We sell camera aircraft to long-range FPV pilots and small film crews, over our own counter and by post.
They ask for an 8-inch FPV quadcopter that arrives built, so that they add only a battery, a radio and goggles.

1. Volume is 500 a year. It is a mid-priced product.
2. It must carry the pilots' own six-cell packs: 22.2 V, up to 0.95 kg, XT60 plug, held by two 20 mm straps.
3. In bursts on a 22.2 V pack, full thrust must be at least four times the loaded weight.
4. Ready to fly but without the battery, it weighs no more than 850 g. The display stand doesn't count.
5. It must lie in a case 360 x 310 mm inside with its propellers fitted. Only the battery and the video antenna may come off.
6. It carries an analog camera 19 mm wide with M2 threads in its sides, a 5.8 GHz video transmitter with an SMA antenna, a radio receiver, and a GPS with compass 25 mm square. The camera must tilt from level to 30 degrees up.
7. Customers swap parts, so motors sit on four M3 screws on a 19 mm circle, and circuit boards on M3 at 30.5 mm square.
8. Crash damage to one corner of the frame must be repairable in the field with hand tools and no unsoldering.
9. It flies in dry weather only. On flat ground no board, aerial or wire may touch.
10. Each comes with a display stand. The aircraft lifts off it without tools, and the pair stays upright on a counter sloping 5 degrees with the heaviest battery on.
11. The maker is a small drone assembler. It can't get carbon-fibre sheet, and it can't fill a moulded wall thinner than 0.8 mm.

**Design reasoning**

**What each corner has to lift**

At the brief's limits the aircraft weighs 0.85 + 0.95 = 1.8 kg, or 17.7 N. Four times that is 71 N, so each rotor must give about 18 N in bursts.

I take a bought 3110 outrunner of 900 rpm/V. On 22.2 V it turns 20,000 rpm unloaded, and its torque constant is 60/(2π × 900) = 0.0106 N m/A. With an 8 x 4.1 propeller I estimate 23 N at 17,000 rpm on a nominal pack, and 30 N with 0.48 N m on a full one. The motor's peak of 0.53 N m at 50 A covers that. Its steady rating of 0.25 N m gives about 30 × 0.25/0.48 = 16 N, so full thrust is for bursts only. The frame's load case is 30 N upward at every motor.

**Eight-inch discs, a body and a small case**

The propellers sweep 203 mm. Motors 230 apart fore and aft leave 27 mm between discs. A square layout would also put them 230 apart sideways. The discs would then come within 13.5 mm of the centreline, at a height where they strike the 29.5 mm wide tail mount. I set the motors 278 apart sideways, and the tips pass 37 mm from the centreline.

Turning, the aircraft covers 481 x 433 mm, so the case rules out the plain propeller. A rigid three-blade propeller always reaches at least half its radius outward, which makes 278 + 2 × 50 = 378 mm. Blades hinged on the hub solve this: each swings 84 degrees back or 108 ahead, enough to turn all three inward. The arm tips and tail mount then set the size, about 322 x 270 mm.

**Arms that come out one at a time**

A one-piece frame has fewer screws, but one bent arm means stripping the whole aircraft. I use four identical arms, 6 thick, clamped between two 2.5 mm plates. Each root is forked round its two inner screws. With the outer screw out and those two slack, the arm pulls straight out.

Without carbon sheet, the choice is phenolic laminate or aluminium. As a plain 12 x 6 bar in 7075, an arm bends 30 × 129³/(3 × 71,000 × 216) = 1.4 mm at full thrust. Phenolic, at about 10 GPa, would bend seven times as much. The arms are therefore 7075-T6, with windows that save mass. At the worst window the section is 7.5 x 6, and the stress is 30 × 107/45 = 71 MPa, far below the yield near 500 and under half the fatigue strength near 160. With the windows and the give of the plates, I expect about 2.8 mm at the motor, to be tested.

**A body 25 mm deep**

The two lower plates work as a pair, 6 mm apart and much wider than an arm, so I chose phenolic laminate for them and for the top plate. At full thrust the moment across the middle is at most 2 × 30 × 139 = 8,340 N mm. With the plates' middles 8.5 apart that puts 980 N in each, or about 9 MPa in the 45 x 2.5 that the bottom plate's windows leave, against at least 60 for the laminate. Bending in the lobes is still to be worked out, with their new joints. Eight 5 mm aluminium standoffs hold the 2 mm top plate 25 mm above the main plate. The board stack, with its nuts and two layers of 8 mm grommets, stands 20.8 high, and the ends of its screws come within 1 mm of the top plate. The battery straps loop round the top plate in the bays fore and aft of the boards. The battery lies on a 3 mm rubber pad, 1.35 mm above the screw heads.

The camera sits between two laminate side plates tabbed into both decks. They are 0.08 taller than the standoffs, so the decks clamp them. One M2 screw each side is both pivot and clamp. The camera swings 37 degrees up before the decks stop the lens.

A printed PETG mount slides over the rear standoffs and holds the GPS and the antenna socket behind the battery. The receiver's dipole lies across under the tail, in a printed clip.

**The hinged propeller**

A 2.6 g blade with its centre of mass near 43 mm pulls 0.0026 × 0.043 × 2,030² = 460 N at 19,400 rpm on a full pack. Across the eye that is 460/((10 − 4.2) × 4) = 20 MPa. At the edge of the bore I estimate 71 MPa, against roughly 100 for moist PA6-GF30.

Each hub is two halves. A boss on the lower half keeps them 4.3 apart, so the propeller nut can't pinch a 4 mm eye. Steel shoulder rivets are the hinges. A bowed washer in the 0.3 of play holds the blades still at rest, and the spin throws them out.

**Current and wires**

At rated torque the four motors draw 24 A each, and the pack gives about 75 A. The speed controller uses 40 V transistors against 25.2 V from a full pack, with a 1000 µF capacitor at its battery tab. The flight controller above it makes 9 V for the video transmitter and 5 V for the rest. Battery leads are 12 AWG and rise through a notch in the top plate's tail. Three 18 AWG leads run along each arm in a plastic duct, over the outer screw and in between the boards.

**Making 500 a year**

- Plates and arms are routed flat in one set-up. The arms are then tumbled and anodised.
- Standoffs and dome washers are turned from bar.
- Blades and hub halves are injection moulded. Twelve blades an aircraft make 3,000 a year of each hand, enough to carry moulds. The mould fills no wall under 0.8, so the blade stays at least 0.9 thick, measured upright, right to its trailing edge. At its thinnest it slopes 24 degrees, which leaves 0.9 × cos 24° = 0.82 across the wall. A bevel down to a 0.4 edge would have only half of what the mould needs, so only the thick root is bevelled.
- Hinge pins, 6,000 a year, are cold headed.
- The tail mount, dipole clip and stand are printed, since their numbers don't justify moulds.
- Ducts are sawn from extruded PVC, foam landing pads are die cut, and the battery pad is cut by laser.

**Building it and changing an arm**

Nuts are pressed into both lower plates and the standoffs screwed on. The arms go between the plates, followed by motors, transmitter, receiver and boards. The leads are soldered before the flight controller goes on. Camera, tail mount and top plate close the body, and the riveted propellers go on last with one nut each.

To change an arm, the owner undoes four motor screws and peels off the taped duct, which stays on the leads. The outer arm screw comes out, and the inner and stack screws are slackened. The stack nut sits under the speed controller and needs a thin spanner from the side.

**Check against the brief**

1. Volume: suits the chosen processes. Cost: not costed; parts, moulds and labour must be priced before release.
2. Battery: 0.95 kg, XT60 and 20 mm straps are provided for. The plug is rated 60 A, below the 75 A at the motors' steady rating, so long hard climbs would overheat it, and full-thrust bursts, at up to about 180 A, must last only seconds. The flight controller reads the pack's current: after 3 seconds in all above 60 A it holds the pack to 40 A for a minute, which is still three times what hovering takes. Burst after burst then heats the plug like a steady √((180² × 3 + 40² × 60)/63) = 55 A, within its 60 A. These are starting values, to be tested by the plug's measured temperature and lowered if it runs too hot.
3. Thrust: 4 × 23 = 92 N against about 17 N loaded, over 5 times. To be tested.
4. Mass: my goal was 790 g for aircraft and stand together. The pieces add up to about 870 g, of which the aircraft is about 750. Wires and the components on the boards add perhaps 50. That is over my goal but leaves the aircraft about 50 g inside 850 g, and the two battery straps, not counted here, the separate lobes and the larger eyes and hubs called for below must all fit within that; to be weighed.
5. Case: met, about 322 x 270 mm with blades folded, inside 360 x 310.
6. Equipment: all of it has a place. Tilt is met, from level to 37 degrees up where 30 is asked. A lens that sees more than about 35 degrees to either side will catch the front propellers, so its angle has to be agreed with you before it is bought.
7. Patterns: met for the motors, four M3 on a 19 mm circle, and for the speed and flight controllers, M3 at 30.5 mm square. The boxed video transmitter sits on M2 at 20 mm square; whether it too must take the larger pattern is a question for you.
8. Corner repair: missed. A bent arm comes off with no unsoldering, but a cracked lobe on a lower plate is not covered, since it means stripping the body. Both plates' lobes must become separate pieces, screwed on, so that a cracked one comes off with its arm; their joints have to be worked out and will add mass. Spanner access is to be tried on the first build.
9. Ground contact: the 8 mm foam pads hold the dipole's clip only 1.2 mm clear. Under a full battery they carry 17.7 N. The arms' windows leave only about 490 mm² of them backed, which makes 36 kPa. The foam's grade isn't chosen yet: it must squash less than 15% at that, with the arms' sag allowed for, or the pads must be thicker. To be tested. The boards are open, which dry weather allows.
10. Stand: the aircraft only rests on it. With the battery on, the centre of mass is about 160 mm up and 30 mm inside the nearest tipping edge, which gives roughly 10 degrees against the counter's 5. To be tested.
11. Maker's limits: both met. No carbon sheet is used, and the blade's thinnest wall is 0.82, over the 0.8 limit. Its blunt trailing edge costs some thrust, to be measured.

Other weak spots remain. The blades have a margin of only about 1.4 on a full pack, so propellers are wear parts, and a riveted one is replaced whole. A thrown blade can injure, and that margin is too small for it, so the eye must grow, and the hub with it, to a size worked out for fatigue and proved by spinning well above 19,400 rpm. I estimate the arms' first bending mode near 51 Hz, which the rotors pass at about 3,000 rpm while spinning up. Once the mode is measured, the idle speed must be set clear of it. There is no fuse: disarming by radio stops the motors, and pulling the plug isolates the aircraft.

The model that follows doesn't yet have the larger eye and hub or the separate lobes. Both hold up its release.

design.py (build123d, millimetres) builds the pieces and their assembly, and ends with product, the parts list, where each made piece names the folder of its shop programs. Its other words: bodies: what moves as one, the first standing still; joins: how the copies of a body hold; joints: a tree, each at 0 in the pose drawn; holds_by: the pair that keeps a setting, or hand, or load; loose: taken away before the rest moves; flexible: thin and springy; cables: drawn only; order: each copy with the way it comes from, and how far; show: about six seconds of the product at work; set: formed after fitting; carries: the load of its use; yearly: how many are made in a year; spec: the ratings, loads, sizes and flows of such a product; drives: what moves each axis; tools: tool points with their payload; balances: it walks, flies, swims or balances. Part 1 of 2:

FILE: design.py
"""8-inch long-range FPV quadcopter on its display stand.

The aircraft's own frame: x to its left, y aft, z up from the underside of the arms. POSE sets it on the stand.
"""
import math

from build123d import *


# Pose
PITCH = 12  # nose down on the stand
RIDE_HEIGHT = 118
LIFT = 120

MOTOR_X, MOTOR_Y = 139, 115
ARM_T, LOWER_T, TOP_T, DECK_GAP = 6, 2.5, 2, 25
DECK_Z = ARM_T + LOWER_T
ROOF_Z = DECK_Z + DECK_GAP
TOP_Z = ROOF_Z + TOP_T
STACK = 30.5  # standard flight stack pattern, M3
M3_CLEAR, M2_CLEAR = 3.2, 2.2
BROACH_HOLE, BROACH_KNURL, BROACH_SHANK, BROACH_D, BROACH_H = 4.2, 4.28, 1.5, 5.6, 1.5  # KF2-M3 broaching nut; its knurl is drawn at its mean diameter
NIP = 0.04  # by which what stands between the decks presses into each of them
CORNER_R, LEAD_IN = 2, 0.6
NOSE_POST, WAIST_POST, TAIL_POST = (12.5, -86.5), (14.5, 37), (11.5, 86.5)

# Arm: x runs outward from the motor's axis, on a line through the stack screw
ARM_ANGLE = math.degrees(math.atan2(MOTOR_Y - STACK / 2, MOTOR_X - STACK / 2))
STACK_BOLT = -math.hypot(MOTOR_X - STACK / 2, MOTOR_Y - STACK / 2)
OUTER_BOLT = -129
INNER_BOLT = -168
ARM_W, ARM_ROOT_W, ARM_BOSS_W = 12, 14, 19
ROOT_GAP, FORK_W = 0.3, 3.4  # between neighbouring arm roots; the slot in each
ARM_WINDOWS = [(-98, 22, 4.5), (-73, 22, 6), (-49, 20, 7), (-26, 18, 7)]
ARM_HEAD = [(-20, ARM_W / 2), (-11, 12.5), (-5, 12.5), (0, 11), (5, 12.5), (10, 12.5), (14, 8.5), (26, 3)]
MOTOR_PCD, SHAFT_OPENING = 19, 8.5  # motor seat: 4 x M3 on a 19 circle
TIP_HOLE, TIP_HOLE_D = 18, 5
PAD_AT, PAD_L, PAD_W, PAD_T, PAD_R = -35, 23, 11, 8, 3
COVER_FROM, COVER_L, COVER_W, COVER_H, COVER_WALL, COVER_R = -111, 75, 9.4, 4.6, 1, 2.2
DOME_D, DOME_H, DOME_SEAT_D, DOME_FLOOR = 12, 2.4, 6.2, 1.5
DOME_RIM, DOME_TOP_D, DOME_R = 0.6, 7.2, 3.5

# Plates: half outlines, from the nose aft
NOSE_EAR = [(9, -91), (16.5, -91)]
TOP_OUTLINE = [(4, -83), *NOSE_EAR, (16.5, -48), (20, -43), (20, -28), (17, -24), (17, 26), (20, 30), (20, 45), (16.5, 50), (16.5, 65), (19, 71), (14.5, 91), (8.5, 91), (5.5, 81)]
LOBE = [(25, 16), (47, 28), (49.5, 35), (42, 44.5), (34.5, 43.5)]  # round the outer arm bolt
MAIN_NOSE = [(6, -87.5), *NOSE_EAR, (16.5, -47), (23, -41)]
MAIN_TAIL = [(23, 41), (16.5, 47), (16.5, 91), (8, 91), (5, 87)]
BOTTOM_END = (25, 40)
BOTTOM_BAY = [(18.5, BOTTOM_END[1]), (18.5, 32.5)]  # lets a key reach the waist standoffs' screws
STRAP_SLOTS, FLOOR_SLOT, STRAP_X, STRAP_L, STRAP_W, STRAP_R = (-66, -48.5, 54, 72), -56, 6.5, 13, 4, 1.2
MAIN_WINDOWS = [(0, 10, 10), (64.5, 12, 22)]  # y, width, length
BOTTOM_WINDOWS, BOTTOM_WINDOW_W, BOTTOM_WINDOW_L = (-22, 22), 16, 10
GRIP_Y, GRIP_L, GRIP_W, GRIP_T, GRIP_R = 2, 62, 26, 3, 3  # it holds the battery 1.35 clear of the screws' heads
GRIP_PITCH, GRIP_GROOVE, GRIP_DEPTH, GRIP_BORDER = 2, 0.3, 0.3, 1.2
POST_D, POST_THREAD, POST_DRILL, POST_DRILLED, POST_PLAIN, POST_CHAMFER = 5, 7, 2.5, 9, 1.5, 0.2

# Camera: standard 19 mm micro size, M2 pivots, M12 lens
CAMERA_Y, CAMERA_Z, CAMERA_W = -79, DECK_Z + DECK_GAP / 2, 19
CAMERA_FRONT, CAMERA_BACK, CAMERA_WALL = -3, 9, 1.2
LENS_D, LENS_FRONT, LENS_HEAD, LENS_THREAD, LENS_BEZEL_D, IRIS_D, GLASS_D, LOCK_RING_TEETH = 15, -15, 5.5, 12, 11, 5.4, 4, 36
CAMERA_UP, CAMERA_DOWN = 37, 26
CHEEK_T, CHEEK_FRONT, CHEEK_BACK, CHEEK_HEEL = 2.5, -4.7, 12.5, 16
TAB_AT, TAB_L, TAB_PLAY, RELIEF_D = 2, 5.5, 0.05, 2.2
DOG_BONE_D, DOG_BONE_IN, SLOT_R = 1.2, 0.25, 1
SPARE_HOLES, SPARE_D = [(3.2, 3), (6, 0), (3.2, -3)], 2

# Motor: 3110 outrunner, 12 slots, 14 poles
BELL_D, BELL_FOOT, RING_TOP, RIM_TOP, SEAT_Z, SHAFT_TOP = 37, 4.5, 18.5, 22.5, 24, 41.2
BASE_T, BASE_HUB_D, LEG_W, TUBE_D = 4, 16, 6.5, 13.5
STATOR_D, STATOR_H, STATOR_Z, SLOTS, YOKE_D, TOOTH_W, SHOE_T = 31, 10, 6.6, 12, 17.4, 2.4, 0.9
TURNS, TURN_W, END_TURN = 5, 1.08, 2
POLES, AIR_GAP, RING_WALL, MAGNET_H = 14, 0.2, 1.1, 11
SPOKES, SPOKE_W, SEAT_D, SHAFT_D, SHAFT_FOOT = 6, 2.6, 13, 5, 1.7
BEARING_D, BEARING_W, INNER_RING_D, BEARING_Z = 11, 5, 6.9, (2.5, 13)  # 685 bearings
KEEPER_D, KEEPER_T = 7, 0.7
LEAD_D, LEAD_Z, TAIL_AT = 2.3, COVER_H / 2, -12  # 18 AWG
SLEEVE_W, SLEEVE_H = 8.4, 3.8

# Folding propeller, 8 x 4.1; 5 bore. A blade of 2.6 g pulls 460 N flat out on a full pack: 20 MPa across its eye, and 71 at the bore's edge
BLADES, PIN_R = 3, 9.5
HUB_LOWER_T, EYE_T, EYE_PLAY, HUB_UPPER_T = 2.2, 4, 0.3, 2.7
HUB_GAP = EYE_T + EYE_PLAY
HUB_H = HUB_LOWER_T + HUB_GAP + HUB_UPPER_T
HUB_LOBE_R, HUB_WAIST_R, HUB_BOSS_D, HUB_BORE = 4.7, 6.5, 9.4, 5.1
HUB_RIM, HUB_DISH, HUB_SEAT_D = 0.9, 0.3, 12.2
EYE_D, EYE_BORE = 10, 4.2
# Hinge pin: a shoulder rivet through both halves of the hub. Its head lies underneath
PIN_D, PIN_HEAD_D, PIN_HEAD_H, PIN_TAIL_D, PIN_FLARE_D, PIN_BORE, PIN_BORED = 4, 5.8, 0.8, 3.2, 4.4, 2.2, 1.8
PIN_SHOULDER, PIN_L = HUB_LOWER_T + HUB_GAP, HUB_H - HUB_DISH
SPRING_D, SPRING_T, SPRING_FREE = 8, 0.12, 0.7  # a bowed washer in the eye's play
# Blade sections: radius, leading edge y and z, trailing edge y and z, thickness at the crest, behind the nose and before the trailing edge's bevel, camber
WALL, EDGE_BEVEL, BEVEL_END = 0.9, 0.22, 1  # upright; across the slope 0.82 is left, and the mould fills nothing under 0.8. The bevels take no edge below BEVEL_END
BLADE_ROOT = [(14.5, 4.4, 0, -4.4, 0, EYE_T, EYE_T, EYE_T, 0), (19, 4.9, 0.7, -6, -1.2, 2.9, 2.3, 1.7, 0.1), (23.5, 6.3, 2, -9.2, -3.8, 2.3, 1.5, 1.2, 0.4), (28, 8, 3.4, -12.3, -6.6, 1.9, 1.2, 1, 0.8)]
BLADE_SPAN = [BLADE_ROOT[-1], (43, 8.2, 3.1, -10.7, -4.1, 1.4, 0.9, 0.95, 0.8), (58, 7.8, 2.5, -9, -2.4, 1.15, WALL, WALL, 0.7), (74, 7.1, 1.8, -7.2, -1.4, 1, WALL, WALL, 0.5), (90, 6, 1.1, -5.4, -1, 0.9, WALL, WALL, 0.3)]
BLADE_TIP = [BLADE_SPAN[-1], (94, 5.1, 0.8, -5.2, -1, 0.9, WALL, WALL, 0.3), (98, 2.6, 0.2, -5.8, -1.2, 0.9, WALL, WALL, 0.2), (100.2, -0.6, -0.5, -6.4, -1.4, 0.9, WALL, WALL, 0.1), (101.3, -4.4, -1.2, -6.8, -1.6, 0.9, WALL, WALL, 0)]
# The aerofoil: share of the chord, and how much of the way from the edge's thickness to the crest's it has there
CREST, AEROFOIL = 0.3, [(0.05, 0), (0.15, 0.73), (0.3, 1), (0.5, 0.85), (0.75, 0.43), (0.96, 0)]
FOLD_AHEAD, FOLD_BACK = 108, 84  # until it meets the next blade, or the bell
# Rotors: name, side x, side y, hand (1 anticlockwise), angle of the first blade's hinge
ROTORS = [("front right", -1, -1, 1, -3), ("rear right", -1, 1, -1, -7), ("rear left", 1, 1, 1, 54), ("front left", 1, -1, -1, 28)]
SWING = [(-14, 0, 2), (-3, 3, 0), (0, -2, 5), (6, -9, 0)]  # how each blade stands on its hinge, anticlockwise

# Board stack
BOARD_T, BOARD_HOLE, BOARD_R = 1.6, 4, 3
NUT_H, GROMMET_D, GROMMET_H = 2.4, 6, 8
ESC_Z = DECK_Z + NUT_H + (GROMMET_H - BOARD_T) / 2
FC_Z = ESC_Z + GROMMET_H
ESC_W, ESC_L, ESC_TAB_W, ESC_TAB_L, FC_W = 46, 44, 17, 5.5, 38
PHASE_X, PHASE_PITCH = 20.9, 4.4
BATTERY_PAD = (3.1, 22.6)
# JST SH sockets, 1 mm pitch: ways, x, y of the mouth
SOCKET_L, SOCKET_H, SOCKET_IN, PLUG_IN, PLUG_OUT, PLUG_GRIP = 4.25, 2.9, 0.8, 3, 2, 0.03
FC_EDGE, ESC_EDGE = FC_W / 2 - SOCKET_IN, ESC_L / 2 - SOCKET_IN
FC_SOCKETS = {"camera": (3, -6.5, -FC_EDGE, 1), "receiver": (4, 5.5, -FC_EDGE, 1), "video": (4, 7, FC_EDGE, 1), "gps": (6, -6, FC_EDGE, 1), "esc": (8, 0, -FC_EDGE, -1)}
ESC_SOCKET = (8, 0, -ESC_EDGE, -1)
CAP_D, CAP_L, CAP_Y = 10, 20, 28
CAP_LEG, CAP_LEG_D, CAP_HOLE = (2.5, 26.3), 0.6, 0.8

# Radios
VTX_Y, VTX_W, VTX_HOLES, VTX_FOOT, VTX_BASE_H, VTX_LID_H = 64.5, 32, 20, 1, 4.5, 5.5
RX_Y, RX_W, RX_L, RX_T, TAPE_T, RX_SOCKET_X = -42, 18, 11, 3, 1, -6
# The receiver's dipole lies across, under the tail and outside the decks
DIPOLE_Y, DIPOLE_Z, DIPOLE_L, DIPOLE_D, DIPOLE_ROOT_D, DIPOLE_ROOT_L, FEED_W, FEED_D = 47, -4, 62, 2, 3, 30, 17, 4.5
COAX_D, COAX_HOLE, COAX_HOLE_D = 1.13, (-8, 37), 3.2
HOLDER_W, HOLDER_EAR, HOLDER_T, CLIP_WALL, CLIP_MOUTH, CLIP_SLIT = 26, 3, 2, 1.3, 2.3, 7
MOUNT_H, MOUNT_W, MOUNT_END, MOUNT_END_T, MOUNT_SLEEVE_D, MOUNT_DECK_T = DECK_GAP + 2 * NIP, 29.5, 136.5, 10, 8.8, 3.5
MOUNT_DECK_Y, MOUNT_CHANNEL, PRINT_PLAY = 92.5, 14, 0.5
MOUNT_Z = ROOF_Z + NIP
GPS_Y, GPS_W, GPS_BOARD_T, GPS_PATCH_T, GPS_LEDGE, GPS_SEAT = 122, 25, 3, 4, 2, 0.5
SMA_Y, SMA_D, SMA_PITCH, SMA_AF, SMA_THREAD_L = 100, 6.35, 0.706, 8, 11  # SMA, 1/4-36
AERIAL_Z, AERIAL_TOP, AERIAL_D, AERIAL_PLUG_H, RADOME_D, RADOME_H, RADOME_LID_D = MOUNT_Z + 2.5, 193, 4.6, 9, 17, 18.5, 8
XT60_AT, XT60_TURN = (-9, 92, 92), -35
XT60_W, XT60_T, XT60_H, XT60_PINS, SHEATH_H, POWER_D = 16, 8.2, 15, 7.2, 11, 4.5  # XT60, 12 AWG

# Stand, on the floor. Half outlines with their corner radii
FOOT_OUTLINE = [(0, -67, 12), (21, -87, 12), (76, -87, 4), (23, -35, 25), (19, 30, 12)]
FOOT_CROWN = [(0, -55, 14), (25, -75, 8), (53, -75, 2), (17, -38, 25), (11, 19, 6)]
FOOT_RIM, FOOT_H = 3.5, 14
FOOT_SHOULDER = [(0.3, 0.45), (0.65, 0.85), (1, 1)]  # share of the way in to the crown, and of the way up
STEM_Y, STEM_W, STEM_L, STEM_TOP, STEM_FLARE = -33, 18, 26, 83, 16
CRADLE_W, CRADLE_WALL, CRADLE_FRONT, CRADLE_HEEL, CRADLE_BACK, CRADLE_FLOOR, CRADLE_TIP = 48, 4, -48, -17, 30, 5, 4
CRADLE_TIE, CRADLE_TIE_T = 4, 3  # the cross wall
HORN_D, HORN_TIP_D, HORN_TAPER, HORN_X, HORN_TOP, LAYER_CREST = 7, 2.6, 3.5, 21, 114, 0.04

BOTTOM = (Align.CENTER, Align.CENTER, Align.MIN)
QUADRANTS = [(sx, sy) for _, sx, sy, _, _ in ROTORS]
POSTS = [(side * x, y) for x, y in (NOSE_POST, (WAIST_POST[0], -WAIST_POST[1]), WAIST_POST, TAIL_POST) for side in (-1, 1)]
CHEEK_X = (CAMERA_W + CHEEK_T) / 2
VTX_SCREWS = [(sx * VTX_HOLES / 2, VTX_Y + sy * VTX_HOLES / 2) for sx, sy in QUADRANTS]
MOTOR_SCREWS = [(MOTOR_PCD / 2 * math.cos(math.radians(a)), MOTOR_PCD / 2 * math.sin(math.radians(a))) for a in (45, 135, 225, 315)]


def on_arm(along, across=0):
    """x and y of a place on the rear left arm."""
    c, s = math.cos(math.radians(ARM_ANGLE)), math.sin(math.radians(ARM_ANGLE))
    return MOTOR_X + along * c - across * s, MOTOR_Y + along * s + across * c


def fourfold(point):
    return [(sx * point[0], sy * point[1]) for sx, sy in QUADRANTS]


def rounded_outline(points, radii):
    """A face within the points, each corner rounded."""
    corners, arcs = [Vector(p) for p in points], []
    for k, (corner, radius) in enumerate(zip(corners, radii)):
        before, after = ((corners[(k + step) % len(corners)] - corner).normalized() for step in (-1, 1))
        half = math.radians(before.get_angle(after)) / 2
        crown = corner + (before + after).normalized() * radius * (1 / math.sin(half) - 1)
        arcs.append((corner + before * radius / math.tan(half), crown, corner + after * radius / math.tan(half)))
    face = Face(Wire([edge for last, arc in zip(arcs[-1:] + arcs, arcs) for edge in (Edge.make_line(last[2], arc[0]), Edge.make_three_point_arc(*arc))]))
    return face if face.normal_at().Z > 0 else -face


def symmetric(half):
    """A plate's face from the left half of its outline."""
    points = half + [(-x, y) for x, y in reversed(half)]
    return rounded_outline(points, [CORNER_R] * len(points))


def turned(profile):
    """A face in the XZ plane from (radius, z) points, to be revolved."""
    return Face(Wire.make_polygon([(r, 0, z) for r, z in profile]))


# ---------------------------------------------------------------- frame

def make_arm():
    # The root ends in a mitre, just clear of its two neighbours; two of the four arms lie turned over
    tan = math.tan(math.radians(ARM_ANGLE))
    apex = Vector(ROOT_GAP / 2 - MOTOR_X, ROOT_GAP / 2 - MOTOR_Y).rotate(Axis.Z, -ARM_ANGLE)
    root = ARM_ROOT_W / 2
    side = [(OUTER_BOLT - 8, root), (OUTER_BOLT - 3, ARM_BOSS_W / 2), (OUTER_BOLT + 5, ARM_BOSS_W / 2), (OUTER_BOLT + 9, ARM_W / 2), *ARM_HEAD]
    points = [(apex.X + (root - apex.Y) * tan, root), *side, *[(x, -y) for x, y in reversed(side)], (apex.X + (root + apex.Y) / tan, -root), (apex.X, apex.Y)]
    with BuildPart() as arm:
        with BuildSketch() as outline:
            add(rounded_outline(points, [3] * len(points)))
            with Locations((apex.X, 0)):  # forked round the two inner screws: with the outer one out and these slack, the arm pulls out
                SlotCenterToCenter(2 * (STACK_BOLT - apex.X), FORK_W, mode=Mode.SUBTRACT)
            fillet([v for v in outline.vertices() if abs(abs(v.Y) - FORK_W / 2) < 0.01 and v.X < INNER_BOLT], 1)
            Circle(SHAFT_OPENING / 2, mode=Mode.SUBTRACT)
            with Locations(*MOTOR_SCREWS, (OUTER_BOLT, 0)):
                Circle(M3_CLEAR / 2, mode=Mode.SUBTRACT)
            with Locations((TIP_HOLE, 0)):
                Circle(TIP_HOLE_D / 2, mode=Mode.SUBTRACT)
            for x, length, width in ARM_WINDOWS:
                with Locations((x, 0)):
                    SlotOverall(length, width, mode=Mode.SUBTRACT)
        extrude(amount=ARM_T)
    return arm.part


def tab_slot():
    return RectangleRounded(CHEEK_T + TAB_PLAY, TAB_L + TAB_PLAY, SLOT_R, mode=Mode.PRIVATE)


def tab_slots():
    """For the camera plates' square tabs; the corners are drilled out."""
    slot = tab_slot()
    with BuildSketch() as slots:
        with Locations((-CHEEK_X, CAMERA_Y + TAB_AT), (CHEEK_X, CAMERA_Y + TAB_AT)):
            add(slot)
            with GridLocations(CHEEK_T + TAB_PLAY - 2 * DOG_BONE_IN, TAB_L + TAB_PLAY - 2 * DOG_BONE_IN, 2, 2):
                Circle(DOG_BONE_D / 2)
    return slots.sketch


def make_top_plate():
    slots = tab_slots()
    with BuildPart() as plate:
        with BuildSketch():
            add(symmetric(TOP_OUTLINE))
            with Locations(*POSTS):
                Circle(M3_CLEAR / 2, mode=Mode.SUBTRACT)
            with Locations(*[(side * STRAP_X, y) for y in STRAP_SLOTS for side in (-1, 1)]):
                RectangleRounded(STRAP_W, STRAP_L, STRAP_R, mode=Mode.SUBTRACT)
            add(slots, mode=Mode.SUBTRACT)
        extrude(amount=TOP_T)
    return plate.part


def make_main_plate():
    slots = tab_slots()
    with BuildPart() as plate:
        with BuildSketch():
            add(symmetric(MAIN_NOSE + [(x, -y) for x, y in reversed(LOBE)] + LOBE + MAIN_TAIL))
            with Locations(*POSTS, *fourfold(on_arm(OUTER_BOLT)), *fourfold(on_arm(STACK_BOLT))):
                Circle(M3_CLEAR / 2, mode=Mode.SUBTRACT)
            with Locations(*fourfold(on_arm(INNER_BOLT))):
                Circle(BROACH_HOLE / 2, mode=Mode.SUBTRACT)
            with Locations(*VTX_SCREWS):
                Circle(M2_CLEAR / 2, mode=Mode.SUBTRACT)
            with Locations(COAX_HOLE):
                Circle(COAX_HOLE_D / 2, mode=Mode.SUBTRACT)
            with Locations((-STRAP_X, FLOOR_SLOT), (STRAP_X, FLOOR_SLOT)):
                RectangleRounded(STRAP_W, STRAP_L, STRAP_R, mode=Mode.SUBTRACT)
            add(slots, mode=Mode.SUBTRACT)
            for y, width, length in MAIN_WINDOWS:
                with Locations((0, y)):
                    RectangleRounded(width, length, 4, mode=Mode.SUBTRACT)
        extrude(amount=LOWER_T)
    return plate.part


def make_bottom_plate():
    rear = LOBE + [BOTTOM_END] + BOTTOM_BAY
    with BuildPart() as plate:
        with BuildSketch():
            add(symmetric([(x, -y) for x, y in reversed(rear)] + rear))
            with Locations(*fourfold(on_arm(INNER_BOLT)), *fourfold(on_arm(STACK_BOLT))):
                Circle(M3_CLEAR / 2, mode=Mode.SUBTRACT)
            with Locations(*fourfold(on_arm(OUTER_BOLT))):
                Circle(BROACH_HOLE / 2, mode=Mode.SUBTRACT)
            with Locations(*[(0, y) for y in BOTTOM_WINDOWS]):
                RectangleRounded(BOTTOM_WINDOW_W, BOTTOM_WINDOW_L, 4, mode=Mode.SUBTRACT)
        extrude(amount=LOWER_T)
    return plate.part


def make_camera_plate():
    """Lies flat: x is aft and y is up, from the camera's pivot. The decks clamp its shoulders."""
    high, front, back = DECK_GAP / 2 + NIP, TAB_AT - TAB_L / 2, TAB_AT + TAB_L / 2
    with BuildPart() as plate:
        with BuildSketch() as outline:
            Polygon((CHEEK_FRONT, -high), (CHEEK_HEEL, -high), (CHEEK_HEEL, 3 - high), (CHEEK_BACK, 7 - high), (CHEEK_BACK, high - 5), (CHEEK_BACK + 1.5, high), (CHEEK_FRONT, high), align=None)
            fillet([v for v in outline.vertices() if abs(v.Y) < high - 1], CORNER_R)
            with Locations((TAB_AT, (TOP_T - LOWER_T) / 2)):
                Rectangle(TAB_L, DECK_GAP + TOP_T + LOWER_T - 0.4)
            with Locations(*[(x, side * high) for x in (front - RELIEF_D / 2, back + RELIEF_D / 2) for side in (-1, 1)]):
                Circle(RELIEF_D / 2, mode=Mode.SUBTRACT)  # cutter reliefs beside the tabs
            Circle(M2_CLEAR / 2, mode=Mode.SUBTRACT)
            with Locations(*SPARE_HOLES):
                Circle(SPARE_D / 2, mode=Mode.SUBTRACT)
        extrude(amount=CHEEK_T)
    return plate.part


def make_standoff():
    """Knurled between its plain ends, M3 at both ends."""
    with BuildPart() as post:
        Cylinder(POST_D / 2, DECK_GAP, align=BOTTOM)
        chamfer(post.edges().filter_by(GeomType.CIRCLE), POST_CHAMFER)
        point = POST_DRILL / 2 / math.tan(math.radians(59))
        bore = turned([(0, 0), (1.5, 0), (1.5, POST_THREAD), (POST_DRILL / 2, POST_THREAD), (POST_DRILL / 2, POST_DRILLED), (0, POST_DRILLED + point)])
        revolve([bore, bore.mirror(Plane.XY.offset(DECK_GAP / 2))], Axis.Z, mode=Mode.SUBTRACT)
    return post.part


def make_dome_washer():
    with BuildPart() as washer:
        with BuildSketch(Plane.XZ):
            with BuildLine():
                Polyline((DOME_D / 2, DOME_RIM), (DOME_D / 2, 0), (M3_CLEAR / 2, 0), (M3_CLEAR / 2, DOME_FLOOR), (DOME_SEAT_D / 2, DOME_FLOOR), (DOME_SEAT_D / 2, DOME_H), (DOME_TOP_D / 2, DOME_H))
                RadiusArc((DOME_TOP_D / 2, DOME_H), (DOME_D / 2, DOME_RIM), DOME_R)
            make_face()
        revolve(axis=Axis.Z)
    return washer.part


def make_lead_cover():
    """An extruded duct for three motor leads, taped on the arm; it runs along z."""
    with BuildPart() as cover:
        with BuildSketch() as section:
            Rectangle(COVER_W, COVER_H, align=(Align.CENTER, Align.MIN))
            fillet(section.vertices().group_by(Axis.Y)[-1], COVER_R)
            with Locations((0, COVER_H / 2)):
                RectangleRounded(COVER_W - 2 * COVER_WALL, COVER_H - 2 * COVER_WALL, COVER_R - COVER_WALL, mode=Mode.SUBTRACT)
        extrude(amount=COVER_L)
    return cover.part


def make_landing_pad():
    with BuildPart() as pad:
        with BuildSketch():
            RectangleRounded(PAD_L, PAD_W, PAD_R)
        extrude(amount=PAD_T)
    return pad.part


def grip_lines():
    """The crossed grooves of the battery pad, end to end."""
    a, b, step = GRIP_W / 2 - GRIP_BORDER, GRIP_L / 2 - GRIP_BORDER, GRIP_PITCH * math.sqrt(2)
    count = int((a + b - GRIP_R) / step)
    rising = [((max(-a, -b - c), max(-a, -b - c) + c), (min(a, b - c), min(a, b - c) + c)) for c in (k * step for k in range(-count, count + 1))]
    return [rising, [((-p[0], p[1]), (-q[0], q[1])) for p, q in rising]]


def make_battery_pad():
    with BuildPart() as pad:
        with BuildSketch():
            RectangleRounded(GRIP_W, GRIP_L, GRIP_R)
        extrude(amount=GRIP_T)
        for lines in grip_lines():
            with BuildSketch(Plane.XY.offset(GRIP_T)):
                across = (Vector(lines[0][1]) - Vector(lines[0][0])).normalized().rotate(Axis.Z, 90) * GRIP_GROOVE / 2
                add([Face(Wire.make_polygon([Vector(p) - across, Vector(q) - across, Vector(q) + across, Vector(p) + across])) for p, q in lines])
            extrude(amount=-GRIP_DEPTH, mode=Mode.SUBTRACT)
    return pad.part


def make_tail_mount():
    """Is pushed down the rear standoffs and clamped between the decks; carries the antenna socket and the GPS. z from the main plate."""
    x, y = TAIL_POST
    pocket = GPS_BOARD_T + GPS_PATCH_T - 0.5
    under_ledge = MOUNT_H - pocket - GPS_LEDGE - 1
    with BuildPart() as mount:
        with BuildSketch(Plane.YZ):
            Polygon((y, 0), (y + 4, 0), (MOUNT_END, MOUNT_H - MOUNT_END_T), (MOUNT_END, MOUNT_H), (y, MOUNT_H), align=None)
        extrude(amount=MOUNT_W / 2, both=True)
        fillet(mount.edges().filter_by(Axis.Z).group_by(Axis.Y)[-1], CORNER_R)
        with Locations((-x, y), (x, y)):
            Cylinder(MOUNT_SLEEVE_D / 2, MOUNT_H, align=BOTTOM)
        with BuildSketch():  # three flats in each bore bite on the standoff's knurl
            with Locations((-x, y), (x, y)):
                Circle((POST_D + PRINT_PLAY) / 2)
                RegularPolygon(POST_D / 2 - NIP, 3, major_radius=False, rotation=-90, mode=Mode.INTERSECT)
        extrude(amount=MOUNT_H, mode=Mode.SUBTRACT)
        with Locations((-x, y), (x, y)):
            Cone((POST_D + PRINT_PLAY + LEAD_IN) / 2, (POST_D - LEAD_IN) / 2, 2 * LEAD_IN, align=BOTTOM, mode=Mode.SUBTRACT)
        with BuildSketch(Plane.YZ):  # channel for the leads, under the antenna's deck
            Polygon((y - 5, 0), (GPS_Y, 0), (GPS_Y, under_ledge), (GPS_Y - GPS_W / 2 - 2, under_ledge), (GPS_Y - GPS_W / 2 - 2, MOUNT_H - MOUNT_DECK_T), (MOUNT_DECK_Y, MOUNT_H - MOUNT_DECK_T), (MOUNT_DECK_Y, MOUNT_H), (y - 5, MOUNT_H), align=None)
        extrude(amount=MOUNT_CHANNEL / 2, both=True, mode=Mode.SUBTRACT)
        with Locations((0, SMA_Y)):
            Cylinder((SMA_D + PRINT_PLAY) / 2, MOUNT_H, align=BOTTOM, mode=Mode.SUBTRACT)
        with Locations((0, GPS_Y, MOUNT_H - pocket)):
            Box(GPS_W + PRINT_PLAY, GPS_W + PRINT_PLAY, pocket, align=BOTTOM, mode=Mode.SUBTRACT)
        with BuildSketch(Plane.XY.offset(MOUNT_H - pocket)):  # the ledge slopes, to print with little support
            with Locations((0, GPS_Y)):
                Rectangle(GPS_W - 2 * GPS_SEAT, GPS_W - 2 * GPS_SEAT)
        extrude(amount=GPS_SEAT - GPS_LEDGE, taper=45, mode=Mode.SUBTRACT)
        with Locations((0, GPS_Y)):
            Box(GPS_W - 2 * GPS_LEDGE, GPS_W - 2 * GPS_LEDGE, MOUNT_H, align=BOTTOM, mode=Mode.SUBTRACT)
    return mount.part


def make_dipole_holder():
    """Hangs under the main plate on the video transmitter's front screws. Origin on the dipole's axis."""
    top, screw_y, half = ARM_T - DIPOLE_Z, VTX_Y - VTX_HOLES / 2 - DIPOLE_Y, DIPOLE_ROOT_D / 2 + CLIP_WALL
    with BuildPart() as holder:
        with BuildSketch(Plane.YZ):  # two forks snap over the dipole, one each side of its feed
            Polygon((-half, -half), (half, -half), (half, top - HOLDER_T), (screw_y + HOLDER_EAR, top - HOLDER_T), (screw_y + HOLDER_EAR, top), (-half, top), align=None)
            Circle(DIPOLE_ROOT_D / 2, mode=Mode.SUBTRACT)
            Polygon((-CLIP_MOUTH / 2, 0), (-CLIP_MOUTH / 2, -1.3), (-1.8, -half), (1.8, -half), (CLIP_MOUTH / 2, -1.3), (CLIP_MOUTH / 2, 0), align=None, mode=Mode.SUBTRACT)
            SlotCenterPoint((0, (CLIP_SLIT - CLIP_MOUTH / 2) / 2), (0, 0), CLIP_MOUTH, mode=Mode.SUBTRACT)
        extrude(amount=HOLDER_W / 2, both=True)
        with Locations((0, 0, top - HOLDER_T)):
            Box(FEED_W + PRINT_PLAY, 2 * half, top + half, align=(Align.CENTER, Align.CENTER, Align.MAX), mode=Mode.SUBTRACT)
        with Locations((-VTX_HOLES / 2, screw_y, top), (VTX_HOLES / 2, screw_y, top)):
            Hole((M2_CLEAR + PRINT_PLAY / 2) / 2)
    return holder.part


def seat_height(y):
    """Height of the cradle over the floor; the bottom plate lies on the crests of its layers."""
    return RIDE_HEIGHT + y * math.tan(math.radians(PITCH)) - LOWER_T / math.cos(math.radians(PITCH)) - LAYER_CREST


def make_stand():
    def outline(half, z):
        corners = half + [(-x, y, r) for x, y, r in reversed(half[1:])]
        return Pos(0, 0, z) * rounded_outline([c[:2] for c in corners], [c[2] for c in corners])

    def between(inward):
        return [tuple(a + (b - a) * inward for a, b in zip(rim, crown)) for rim, crown in zip(FOOT_OUTLINE, FOOT_CROWN)]

    def stem(z, wider, longer):
        return Plane.XY.offset(z) * Pos(0, STEM_Y) * RectangleRounded(STEM_W + wider, STEM_L + longer, 7 + longer / 2, mode=Mode.PRIVATE).face()

    flare = [(k / 4, (1 - k / 4) ** 2.5) for k in range(5)]
    foot_flare = [stem(FOOT_H + STEM_FLARE * t, 13 * f, 13 * f) for t, f in flare]
    head_flare = [stem(STEM_TOP - STEM_FLARE * t, 24 * f, 3 * f) for t, f in flare]
    horn_y = -BOTTOM_END[1] * math.cos(math.radians(PITCH)) - HORN_D / 2
    with BuildPart() as stand:
        extrude(outline(FOOT_OUTLINE, 0), amount=FOOT_RIM)
        loft([outline(FOOT_OUTLINE, FOOT_RIM), *[outline(between(inward), FOOT_RIM + rise * (FOOT_H - FOOT_RIM)) for inward, rise in FOOT_SHOULDER]])
        loft(foot_flare)
        extrude(foot_flare[-1], amount=STEM_TOP - FOOT_H - 2 * STEM_FLARE)
        loft(head_flare)
        with BuildSketch(Plane.YZ) as cradle:  # the bottom plate lies on its two side walls
            Polygon((CRADLE_FRONT, STEM_TOP), (CRADLE_HEEL, STEM_TOP), (CRADLE_BACK, seat_height(CRADLE_BACK) - CRADLE_TIP), (CRADLE_BACK, seat_height(CRADLE_BACK)), (horn_y, seat_height(horn_y)), (horn_y, STEM_TOP + CRADLE_FLOOR + 2), (CRADLE_FRONT, STEM_TOP + CRADLE_FLOOR - 1), align=None)
            fillet(cradle.vertices().group_by(Axis.X)[-1], CRADLE_TIP / 2)
        extrude(amount=CRADLE_W / 2, both=True)
        with BuildSketch(Plane.YZ):
            tie_top, tie_back = seat_height(CRADLE_TIE) - 8, CRADLE_TIE + CRADLE_TIE_T
            Polygon((CRADLE_FRONT, STEM_TOP + CRADLE_FLOOR), (CRADLE_HEEL - 2, STEM_TOP + CRADLE_FLOOR), (CRADLE_TIE, tie_top), (tie_back, tie_top), (tie_back, STEM_TOP), (CRADLE_BACK, STEM_TOP), (CRADLE_BACK, RIDE_HEIGHT + 5), (CRADLE_FRONT, RIDE_HEIGHT + 5), align=None)
        extrude(amount=CRADLE_W / 2 - CRADLE_WALL, both=True, mode=Mode.SUBTRACT)
        with Locations((-HORN_X, horn_y, STEM_TOP), (HORN_X, horn_y, STEM_TOP)):  # horns stop it sliding forward
            Cylinder(HORN_D / 2, HORN_TOP - HORN_TAPER - STEM_TOP, align=BOTTOM)
            with Locations((0, 0, HORN_TOP - HORN_TAPER - STEM_TOP)):  # their tips lead it in
                Cone(HORN_D / 2, HORN_TIP_D / 2, HORN_TAPER, align=BOTTOM)
        fillet([e for e in stand.edges().filter_by(GeomType.CIRCLE) if abs(e.center().Z - HORN_TOP) < 0.01 and e.is_closed], 1.8)
    return stand.part


# ---------------------------------------------------------------- propeller

def hub_outline():
    """Three lobes joined by hollow flanks."""
    reach = HUB_LOBE_R - HUB_WAIST_R
    far = (PIN_R ** 2 - reach ** 2) / (PIN_R + 2 * reach)
    lobe, hollow = Vector(PIN_R, 0), Vector(far, 0).rotate(Axis.Z, 60)
    meet = lobe + (hollow - lobe).normalized() * HUB_LOBE_R
    start = Vector(meet.X, -meet.Y)
    arcs = [Edge.make_three_point_arc(start, (PIN_R + HUB_LOBE_R, 0), meet), Edge.make_three_point_arc(meet, hollow.normalized() * HUB_WAIST_R, start.rotate(Axis.Z, 120))]
    return Face(Wire([arc.rotate(Axis.Z, 120 * k) for k in range(BLADES) for arc in arcs]))


def make_hub_lower():
    with BuildPart() as hub:
        extrude(hub_outline(), amount=HUB_LOWER_T)
        with BuildSketch(Plane.XY.offset(HUB_LOWER_T)):  # the boss spaces the halves and takes the nut's load
            Circle(HUB_BOSS_D / 2)
        extrude(amount=HUB_GAP, taper=1)
        with Locations((0, 0, HUB_LOWER_T)), PolarLocations(PIN_R, BLADES):
            Cone(EYE_D / 2 + EYE_PLAY, EYE_D / 2 + EYE_PLAY + HUB_GAP * math.tan(math.radians(1)), HUB_GAP, align=BOTTOM, mode=Mode.SUBTRACT)
        Cylinder(HUB_BORE / 2, HUB_H, align=BOTTOM, mode=Mode.SUBTRACT)
        with PolarLocations(PIN_R, BLADES):
            Cylinder(PIN_D / 2, HUB_LOWER_T, align=BOTTOM, mode=Mode.SUBTRACT)
        chamfer([e for e in hub.edges().filter_by(GeomType.CIRCLE) if abs(e.radius - HUB_BORE / 2) < 0.01 and e.center().Z < HUB_LOWER_T], LEAD_IN / 2)
    return hub.part


def make_hub_upper():
    with BuildPart() as hub:
        extrude(hub_outline(), amount=HUB_UPPER_T)
        fillet(hub.edges().group_by(Axis.Z)[-1], 0.4)
        with BuildSketch(Plane.XY.offset(HUB_UPPER_T)) as dishes:  # inside the rim, round the nut's seat
            add(hub_outline())
            offset(amount=-HUB_RIM)
            Circle(HUB_SEAT_D / 2, mode=Mode.SUBTRACT)
            fillet(dishes.vertices(), 0.5)
        extrude(amount=-HUB_DISH, mode=Mode.SUBTRACT)
        with Locations((0, 0, HUB_UPPER_T)):
            Hole(HUB_BORE / 2)
        with Locations((0, 0, HUB_UPPER_T - HUB_DISH)), PolarLocations(PIN_R, BLADES):
            CounterSinkHole(PIN_TAIL_D / 2, PIN_FLARE_D / 2, counter_sink_angle=90)
    return hub.part


def pin_profile():
    """From the middle of the head round to the tail's foot; z = 0 under the lower hub."""
    return [(0, -PIN_HEAD_H), (PIN_HEAD_D / 2 - 0.3, -PIN_HEAD_H), (PIN_HEAD_D / 2, 0.3 - PIN_HEAD_H), (PIN_HEAD_D / 2, 0), (PIN_D / 2, 0), (PIN_D / 2, PIN_SHOULDER), (PIN_TAIL_D / 2, PIN_SHOULDER)]


def make_hinge_pin():
    """As set: the hollow tail is flared into the upper hub's countersink, and holds that half on the shoulder."""
    flare = (PIN_FLARE_D - PIN_TAIL_D) / 2
    tail = [(PIN_TAIL_D / 2, PIN_L - flare), (PIN_FLARE_D / 2, PIN_L), (PIN_BORE / 2 + flare * 0.7, PIN_L), (PIN_BORE / 2, PIN_L - flare * 0.7), (PIN_BORE / 2, PIN_L - PIN_BORED), (0, PIN_L - PIN_BORED)]
    with BuildPart() as pin:
        revolve(turned(pin_profile() + tail), Axis.Z)
    return pin.part


def camber_line(row, hand):
    """Points along the middle of a blade section, from just behind the nose to the trailing edge's bevel, each with the thickness there."""
    radius, lead_y, lead_z, trail_y, trail_z, crest, nose, tail, camber = row
    return [(Vector(radius - PIN_R, hand * (lead_y + (trail_y - lead_y) * u), lead_z + (trail_z - lead_z) * u + 4 * camber * u * (1 - u)), crest * f + (nose if u < CREST else tail) * (1 - f)) for u, f in AEROFOIL]


def trailing_edge(row, hand):
    return Vector(row[0] - PIN_R, hand * row[3], row[4])


def blade_section(row, hand):
    """An aerofoil: its round nose runs smoothly into both faces."""
    line, steps = camber_line(row, hand), [u for u, _ in AEROFOIL]
    upper, lower = (Edge.make_spline([p + Vector(0, 0, side * t / 2) for p, t in line], parameters=steps) for side in (1, -1))
    reach = 4 / 3 * steps[0] * (row[1] - row[3])
    ahead = [face @ 0 - (face % 0) * reach / abs((face % 0).Y) for face in (lower, upper)]
    edge = max(line[-1][1] / 2 - EDGE_BEVEL, min(line[-1][1], BEVEL_END) / 2)
    tail = [upper @ 1, *[trailing_edge(row, hand) + Vector(0, 0, side * edge) for side in (1, -1)], lower @ 1]
    return Face(Wire([upper, *[Edge.make_line(a, b) for a, b in zip(tail, tail[1:])], lower, Edge.make_bezier(lower @ 0, *ahead, upper @ 0)]))


def blade(hand):
    """Origin on the hinge pin, half way up the eye; the blade points along x."""
    with BuildPart() as part:
        for rows in (BLADE_ROOT, BLADE_SPAN, BLADE_TIP):
            loft([blade_section(row, hand) for row in rows])
        extrude(blade_section(BLADE_ROOT[0], hand), amount=BLADE_ROOT[0][0] - PIN_R, dir=(-1, 0, 0))
        Cylinder(EYE_D / 2, EYE_T)
        Hole(EYE_BORE / 2)
    return part.part


def make_blade_ccw():
    return blade(1)


def make_blade_cw():
    return blade(-1)


# ---------------------------------------------------------------- boards

def make_esc():
    with BuildPart() as board:
        with BuildSketch() as outline:
            RectangleRounded(ESC_W, ESC_L, BOARD_R)
            with Locations((0, ESC_L / 2)):
                Rectangle(ESC_TAB_W, 2 * ESC_TAB_L)  # battery tab
            fillet([v for v in outline.vertices() if abs(abs(v.X) - ESC_TAB_W / 2) < 0.01], 1)
            with GridLocations(STACK, STACK, 2, 2):
                Circle(BOARD_HOLE / 2, mode=Mode.SUBTRACT)
            with Locations(CAP_LEG, (-CAP_LEG[0], CAP_LEG[1])):
                Circle(CAP_HOLE / 2, mode=Mode.SUBTRACT)
        extrude(amount=BOARD_T)
    return board.part


def make_flight_controller():
    with BuildPart() as board:
        with BuildSketch():
            RectangleRounded(FC_W, FC_W, BOARD_R)
            with GridLocations(STACK, STACK, 2, 2):
                Circle(BOARD_HOLE / 2, mode=Mode.SUBTRACT)
        extrude(amount=BOARD_T)
    return board.part


# ---------------------------------------------------------------- the bought motor

def ring(outer, inner, height, z=0):
    with BuildPart() as part:
        with BuildSketch(Plane.XY.offset(z)):
            Circle(outer / 2)
            Circle(inner / 2, mode=Mode.SUBTRACT)
        extrude(amount=height)
    return part.part


def make_motor_base():
    with BuildPart() as base:
        with BuildSketch():
            Circle(BASE_HUB_D / 2)
            for angle in (45, 135):
                SlotCenterToCenter(MOTOR_PCD + 1, LEG_W, rotation=angle)
            with Locations(*MOTOR_SCREWS):
                Circle(1.5, mode=Mode.SUBTRACT)
        extrude(amount=BASE_T)
        Cylinder(BASE_HUB_D / 2 - 0.5, STATOR_Z, align=BOTTOM)  # the stator's shoulder
        Cylinder(TUBE_D / 2, BEARING_Z[1] + BEARING_W, align=BOTTOM)
        Cylinder(BEARING_D / 2 - 0.8, SEAT_Z, align=BOTTOM, mode=Mode.SUBTRACT)
        Cylinder(BEARING_D / 2, BEARING_Z[0] + BEARING_W, align=BOTTOM, mode=Mode.SUBTRACT)
        with Locations((0, 0, BEARING_Z[1])):
            Cylinder(BEARING_D / 2, BEARING_W, align=BOTTOM, mode=Mode.SUBTRACT)
    return base.part


def make_motor_stator():
    with BuildPart() as core:
        with BuildSketch(Plane.XY.offset(STATOR_Z)):
            Circle(STATOR_D / 2)
            Circle(STATOR_D / 2 - SHOE_T, mode=Mode.SUBTRACT)
            with PolarLocations(STATOR_D / 2, SLOTS, 180 / SLOTS):
                Rectangle(3, 1.8, mode=Mode.SUBTRACT)
            with PolarLocations((STATOR_D - SHOE_T) / 4, SLOTS):
                Rectangle((STATOR_D - SHOE_T) / 2, TOOTH_W)
            Circle(YOKE_D / 2)
            Circle(TUBE_D / 2, mode=Mode.SUBTRACT)
        extrude(amount=STATOR_H)
    return core.part


def make_motor_winding():
    middle, first = STATOR_Z + STATOR_H / 2, YOKE_D / 2 + 0.2
    with BuildPart() as coil:
        for k in range(TURNS):
            at = first + k * TURN_W
            width = 2 * at * math.tan(math.pi / SLOTS) - 0.3
            with BuildSketch(Plane.YZ.offset(at)):
                with Locations((0, middle)):
                    RectangleRounded(width, STATOR_H + 2 * END_TURN - 0.5 * (k % 2), 2)
                    Rectangle(TOOTH_W, STATOR_H, mode=Mode.SUBTRACT)
            extrude(amount=TURN_W)
    with BuildPart() as winding:
        with PolarLocations(0, SLOTS):
            add(coil.part)
        add(ring(2 * first + 1, 2 * first - 1, 0.8, STATOR_Z - 1.2))  # the wire runs on from tooth to tooth
        with Locations((TAIL_AT, 0, LEAD_Z - 1)):  # the three phase ends
            Box(1.6, 3 * LEAD_D, STATOR_Z - LEAD_Z, align=BOTTOM)
    return winding.part


def make_motor_sleeve():
    with BuildPart() as sleeve:
        with BuildSketch(Plane.YZ.offset(TAIL_AT - 0.8)):
            with Locations((0, LEAD_Z)):
                SlotOverall(SLEEVE_W, SLEEVE_H)
                SlotOverall(3 * LEAD_D + 0.2, LEAD_D + 0.2, mode=Mode.SUBTRACT)
        extrude(amount=COVER_FROM + COVER_L + 0.5 - (TAIL_AT - 0.8))
    return sleeve.part


def make_motor_cap():
    r, inner, boss = BELL_D / 2, BELL_D / 2 - RING_WALL, BEARING_Z[1] + BEARING_W
    with BuildPart() as cap:
        revolve(turned([(SHAFT_D / 2, boss), (INNER_RING_D / 2, boss), (INNER_RING_D / 2, boss + 0.8), (SEAT_D / 2, boss + 1.5), (SEAT_D / 2 + 1, RIM_TOP - 2), (inner - 1.4, RIM_TOP - 2), (inner - 1.4, RING_TOP - 1), (inner, RING_TOP - 1), (inner, RING_TOP), (r - 0.3, RING_TOP), (r, RING_TOP + 0.3), (r, RIM_TOP - 1.6), (r - 1.6, RIM_TOP), (inner - 1.4, RIM_TOP), (SEAT_D / 2, SEAT_Z - 1.2), (SEAT_D / 2 - 0.5, SEAT_Z), (SHAFT_D / 2, SEAT_Z)]), Axis.Z)
        with BuildSketch(Plane.XY.offset(boss)) as windows:
            Circle(inner - 1.6)
            Circle(SEAT_D / 2 + 1.2, mode=Mode.SUBTRACT)
            with PolarLocations(r / 2, SPOKES):
                Rectangle(r, SPOKE_W, mode=Mode.SUBTRACT)
            fillet(windows.vertices(), 1.5)
        extrude(amount=SEAT_Z, mode=Mode.SUBTRACT)
    return cap.part


def make_motor_ring():
    with BuildPart() as part:
        add(ring(BELL_D, BELL_D - 2 * RING_WALL, RING_TOP - BELL_FOOT, BELL_FOOT))
        chamfer(part.edges().filter_by(GeomType.CIRCLE).group_by(SortBy.RADIUS)[-1], 0.3)
    return part.part

def make_motor_magnets():
    """Fourteen arcs on their bed of glue."""
    outer = BELL_D / 2 - RING_WALL
    with BuildPart() as magnets:
        with BuildSketch(Plane.XY.offset(STATOR_Z + (STATOR_H - MAGNET_H) / 2)):
            Circle(outer)
            Circle(STATOR_D / 2 + AIR_GAP, mode=Mode.SUBTRACT)
            with PolarLocations(outer - 1.3, POLES):
                Rectangle(2, 1.4, mode=Mode.SUBTRACT)
        extrude(amount=MAGNET_H)
    return magnets.part


def make_motor_shaft():
    with BuildPart() as shaft:
        with Locations((0, 0, SHAFT_FOOT)):
            Cylinder(SHAFT_D / 2, SHAFT_TOP - SHAFT_FOOT, align=BOTTOM)
            fillet(shaft.edges().sort_by(Axis.Z)[-1], 1)
            Cylinder(1.5, 6, align=BOTTOM, mode=Mode.SUBTRACT)
    return shaft.part


def make_motor_o_ring():
    squeezed = BEARING_Z[0] - SHAFT_FOOT
    with BuildPart() as part:
        with BuildSketch(Plane.XZ):
            with Locations((SHAFT_D / 2 + 0.55, SHAFT_FOOT + squeezed / 2)):
                SlotOverall(1.1, squeezed)
        revolve(axis=Axis.Z)
    return part.part


# ---------------------------------------------------------------- other bought parts

def button_screw(d, length):
    """ISO 7380."""
    r, high = 0.95 * d, 0.55 * d
    with BuildPart() as screw:
        with BuildSketch(Plane.XZ):
            with BuildLine():
                Polyline((0.4 * d, high), (0, high), (0, -length), (0.38 * d, -length), (d / 2, 0.12 * d - length), (d / 2, 0), (r, 0), (r, 0.08 * d))
                RadiusArc((r, 0.08 * d), (0.4 * d, high), -d)
            make_face()
        revolve(axis=Axis.Z)
        with BuildSketch(Plane.XY.offset(high)):
            RegularPolygon(d / 3, 6, major_radius=False)
        extrude(amount=-0.35 * d, mode=Mode.SUBTRACT)
    return screw.part


def hex_nut(d, across_flats, height):
    with BuildPart() as nut:
        with BuildSketch():
            RegularPolygon(across_flats / 2, 6, major_radius=False)
        extrude(amount=height)
        flat, corner = across_flats / 2 - 0.05, across_flats * 0.6
        revolve(turned([(d / 2, 0), (flat, 0), (corner, 0.4), (corner, height - 0.4), (flat, height), (d / 2, height)]), Axis.Z, mode=Mode.INTERSECT)
    return nut.part


def make_prop_nut():
    """DIN 6926 M5."""
    with BuildPart() as nut:
        add(hex_nut(SHAFT_D, 8, 5))
        revolve(turned([(SHAFT_D / 2, 0), (5.9, 0), (5.9, 0.9), (3.8, 1.7), (3.8, 6.2), (3.1, 7.1), (SHAFT_D / 2, 7.1)]), Axis.Z)
    return nut.part


def make_press_nut():
    """For laminates: the straight knurl on its shank cuts its own keyways in the plate."""
    with BuildPart() as nut:
        add(ring(BROACH_D, 3, BROACH_H))
        add(ring(BROACH_KNURL, 3, BROACH_SHANK, -BROACH_SHANK))
        chamfer(nut.edges().group_by(Axis.Z)[0].sort_by(SortBy.RADIUS)[-1], 0.2)
    return nut.part


def make_hinge_spring():
    """At its working height; free it stands SPRING_FREE high."""
    bow = EYE_PLAY - SPRING_T
    with BuildPart() as spring:
        with BuildSketch(Plane.XZ):
            with BuildLine():
                for z in (0, SPRING_T):
                    ThreePointArc((-SPRING_D, z - 3 * bow), (0, z + bow), (SPRING_D, z - 3 * bow))
                for x in (-SPRING_D, SPRING_D):
                    Line((x, -3 * bow), (x, SPRING_T - 3 * bow))
            make_face()
        extrude(amount=SPRING_D, both=True)
        add(ring(SPRING_D, EYE_BORE, 2, -1), mode=Mode.INTERSECT)
    return spring.part


def make_grommet():
    lip = (GROMMET_H - BOARD_T) / 2
    with BuildPart() as grommet:
        revolve(turned([(1.5, 0), (GROMMET_D / 2 - 0.4, 0), (GROMMET_D / 2, 0.6), (GROMMET_D / 2, lip), (BOARD_HOLE / 2, lip), (BOARD_HOLE / 2, lip + BOARD_T), (GROMMET_D / 2, lip + BOARD_T), (GROMMET_D / 2, GROMMET_H - 0.6), (GROMMET_D / 2 - 0.4, GROMMET_H), (1.5, GROMMET_H)]), Axis.Z)
    return grommet.part


def socket(ways):
    """JST SH side entry; its mouth is at y = 0 and looks along -y."""
    with BuildPart() as part:
        Box(ways + 2, SOCKET_L, SOCKET_H, align=(Align.CENTER, Align.MIN, Align.MIN))
        with Locations((0, 0, 0.6)):
            Box(ways + 0.6, PLUG_IN, SOCKET_H - 1, align=(Align.CENTER, Align.MIN, Align.MIN), mode=Mode.SUBTRACT)
    return part.part


def plug(ways):
    with BuildPart() as part:
        with Locations((0, 0, 0.6)):
            Box(ways + 0.6 + PLUG_GRIP, PLUG_IN, SOCKET_H - 1, align=(Align.CENTER, Align.MIN, Align.MIN))
        with Locations((0, 0, 0.2)):
            Box(ways + 2, PLUG_OUT, SOCKET_H - 0.3, align=(Align.CENTER, Align.MAX, Align.MIN))
    return part.part


def make_capacitor():
    """Lies on the deck behind the speed controller; its legs are bent up through the battery tab."""
    with BuildPart() as can:
        with BuildSketch(Plane.XZ.offset(-CAP_Y)):
            with Locations((0, CAP_D / 2)):
                Circle(CAP_D / 2)
        extrude(amount=-CAP_L)
        fillet(can.edges().filter_by(GeomType.CIRCLE), 0.8)
        with Locations(*[(side * CAP_LEG[0], CAP_LEG[1], CAP_D / 2) for side in (-1, 1)]):
            Sphere(CAP_LEG_D / 2 + 0.05)
            Cylinder(CAP_LEG_D / 2, CAP_Y + 1 - CAP_LEG[1], rotation=(-90, 0, 0), align=BOTTOM)
            Cylinder(CAP_LEG_D / 2, ESC_Z + BOARD_T - DECK_Z - CAP_D / 2, align=BOTTOM)
    return can.part


def make_camera_housing():
    with BuildPart() as housing:
        with BuildSketch(Plane.YZ) as side:
            with Locations(((CAMERA_FRONT + CAMERA_BACK) / 2, 0)):
                Rectangle(CAMERA_BACK - CAMERA_FRONT, CAMERA_W)
            chamfer(side.vertices().group_by(Axis.X)[-1], 2.5)
        extrude(amount=CAMERA_W / 2, both=True)
        with Locations((0, 5, 0)):  # room for the sensor board
            Box(CAMERA_W - 2 * CAMERA_WALL, 4.5, 14, mode=Mode.SUBTRACT)
        with BuildSketch(Plane.XZ.offset(-CAMERA_FRONT)):
            Circle(LENS_THREAD / 2)
        extrude(amount=-6, mode=Mode.SUBTRACT)
        for side in (-1, 1):
            with Locations((side * CAMERA_W / 2, 0, 0)):
                Cylinder(1, 6.4, rotation=(0, 90, 0), mode=Mode.SUBTRACT)
    return housing.part


def make_camera_board():
    with BuildPart() as board:
        with Locations((0, 5.5, 0)):
            Box(CAMERA_W - 2 * CAMERA_WALL, 1, 14)
        with Locations((0, 4.6, 0)):
            Box(7, 0.8, 6)
    return board.part


def make_camera_lens():
    """Along z, which points forward from the pivot."""
    r, neck, front, face = LENS_D / 2, LENS_THREAD / 2, -LENS_FRONT, -CAMERA_FRONT
    with BuildPart() as lens:
        bezel = [(LENS_BEZEL_D / 2, front), (LENS_BEZEL_D / 2, front - 0.7), (IRIS_D / 2, front - 0.4), (IRIS_D / 2, front - 0.1), (GLASS_D / 2, front - 0.3), (GLASS_D / 2, -2)]
        revolve(turned([(neck, -2), (neck, face), (r - 0.4, face), (r - 0.4, face + 2), (neck, face + 2), (neck, front - LENS_HEAD - 1), (r, front - LENS_HEAD), (r, front - 0.6), (r - 0.6, front), *bezel]), Axis.Z)
        with Locations((0, 0, face + 1)), PolarLocations(r - 0.4, LOCK_RING_TEETH):  # the lock ring's grip
            Box(0.6, 0.6, 2, rotation=(0, 0, 45), mode=Mode.SUBTRACT)
    return lens.part


def make_camera_glass():
    front = -LENS_FRONT
    with BuildPart() as glass:
        with BuildSketch(Plane.XZ):
            with BuildLine():
                Polyline((GLASS_D / 2, front - 0.5), (GLASS_D / 2, front - 2), (0, front - 2), (0, front))
                TangentArc((0, front), (GLASS_D / 2, front - 0.5), tangent=(1, 0))
            make_face()
        revolve(axis=Axis.Z)
    return glass.part


def make_vtx_base():
    with BuildPart() as base:
        with BuildSketch(Plane.XY.offset(VTX_FOOT)):
            RectangleRounded(VTX_W, VTX_W, 1.5)
        extrude(amount=VTX_BASE_H)
        with Locations((0, 0, VTX_FOOT + VTX_BASE_H - 1.2)):
            Box(VTX_W - 2, VTX_W - 2, 2, align=BOTTOM, mode=Mode.SUBTRACT)
        with GridLocations(VTX_HOLES, VTX_HOLES, 2, 2):
            Cylinder(2.2, VTX_FOOT, align=BOTTOM)
            Cylinder(1, 4.2, align=BOTTOM, mode=Mode.SUBTRACT)
    return base.part


def make_vtx_board():
    with BuildPart() as board:
        with Locations((0, 0, VTX_FOOT + VTX_BASE_H - 1.2)):
            Box(VTX_W - 2, VTX_W - 2, 1.2, align=BOTTOM)
            Box(20, 18, 3.2, align=BOTTOM)  # screening can
    return board.part


def make_vtx_lid():
    with BuildPart() as lid:
        with BuildSketch(Plane.XY.offset(VTX_FOOT + VTX_BASE_H)):
            RectangleRounded(VTX_W, VTX_W, 1.5)
        extrude(amount=VTX_LID_H)
        chamfer(lid.edges().group_by(Axis.Z)[0] + lid.edges().group_by(Axis.Z)[-1], 0.4)
        with Locations((0, 0, VTX_FOOT + VTX_BASE_H)):
            Box(VTX_W - 2, VTX_W - 2, 2, align=BOTTOM, mode=Mode.SUBTRACT)
        with Locations((0, 0, VTX_FOOT + VTX_BASE_H + VTX_LID_H)):  # cooling grooves
            with GridLocations(2.6, 1, 7, 1):
                Box(1.3, VTX_W, 4, mode=Mode.SUBTRACT)
    return lid.part


def make_receiver():
    with BuildPart() as receiver:
        with BuildSketch():
            RectangleRounded(RX_W, RX_L, 1)
        extrude(amount=RX_T)
        with Locations((RX_SOCKET_X, 0, RX_T)):  # U.FL socket, with the dipole's plug on it
            Cylinder(1.3, 2, align=BOTTOM)
    return receiver.part


def make_dipole():
    """Along x; its coax leaves the feed toward -y."""
    with BuildPart() as dipole:
        for length, d in ((DIPOLE_L, DIPOLE_D), (DIPOLE_ROOT_L, DIPOLE_ROOT_D), (FEED_W, FEED_D)):
            Cylinder(d / 2, length, rotation=(0, 90, 0))
        Cylinder(DIPOLE_D / 2, FEED_D / 2 + 1, rotation=(90, 0, 0), align=BOTTOM)
    return dipole.part


def make_receiver_tape():
    with BuildPart() as tape:
        Box(RX_W - 1, RX_L - 1, TAPE_T, align=BOTTOM)
    return tape.part


def make_gps_board():
    with BuildPart() as board:
        with BuildSketch():
            RectangleRounded(GPS_W, GPS_W, 1)
        extrude(amount=GPS_BOARD_T)
        with Locations((0, -3, 0)):  # its six-way socket
            Box(8, SOCKET_L, SOCKET_H + 1.5, align=(Align.CENTER, Align.CENTER, Align.MAX))
    return board.part


def make_gps_patch():
    with BuildPart() as patch:
        with BuildSketch(Plane.XY.offset(GPS_BOARD_T)):
            RectangleRounded(GPS_W - 0.4, GPS_W - 0.4, 2)
        extrude(amount=GPS_PATCH_T)
        with Locations((0, 1, GPS_BOARD_T + GPS_PATCH_T)):  # feed pin
            Cylinder(1.4, 0.8)
    return patch.part


def make_sma_socket():
    """Bulkhead socket; z = 0 is the face of its hexagon, under the deck."""
    with BuildPart() as jack:
        Cylinder(SMA_D / 2, SMA_THREAD_L, align=BOTTOM)
        with BuildSketch():
            RegularPolygon(SMA_AF / 2, 6, major_radius=False)
        extrude(amount=-2)
        Cylinder(2, 6, align=(Align.CENTER, Align.CENTER, Align.MAX))
    return jack.part


def make_aerial_plug():
    with BuildPart() as nut:
        add(hex_nut(SMA_D, SMA_AF, AERIAL_PLUG_H - 2))
        with Locations((0, 0, MOUNT_Z - MOUNT_DECK_T + SMA_THREAD_L - AERIAL_Z)):
            Cylinder(3.5, AERIAL_PLUG_H - (MOUNT_Z - MOUNT_DECK_T + SMA_THREAD_L - AERIAL_Z), align=BOTTOM)
    return nut.part


def make_aerial_stem():
    top = AERIAL_TOP - RADOME_H - AERIAL_Z
    with BuildPart() as stem:
        revolve(turned([(0, AERIAL_PLUG_H), (3, AERIAL_PLUG_H), (3, AERIAL_PLUG_H + 10), (AERIAL_D / 2, AERIAL_PLUG_H + 13), (AERIAL_D / 2, top - 2), (3, top), (0, top)]), Axis.Z)
    return stem.part


def make_aerial_cap():
    with BuildPart() as cap:
        with Locations((0, 0, AERIAL_TOP - RADOME_H - AERIAL_Z)):
            Cylinder(RADOME_D / 2, RADOME_H, align=BOTTOM)
        fillet(cap.edges().filter_by(GeomType.CIRCLE), 3.5)
        with Locations((0, 0, AERIAL_TOP - AERIAL_Z)):
            Hole(RADOME_LID_D / 2, 0.3)
    return cap.part
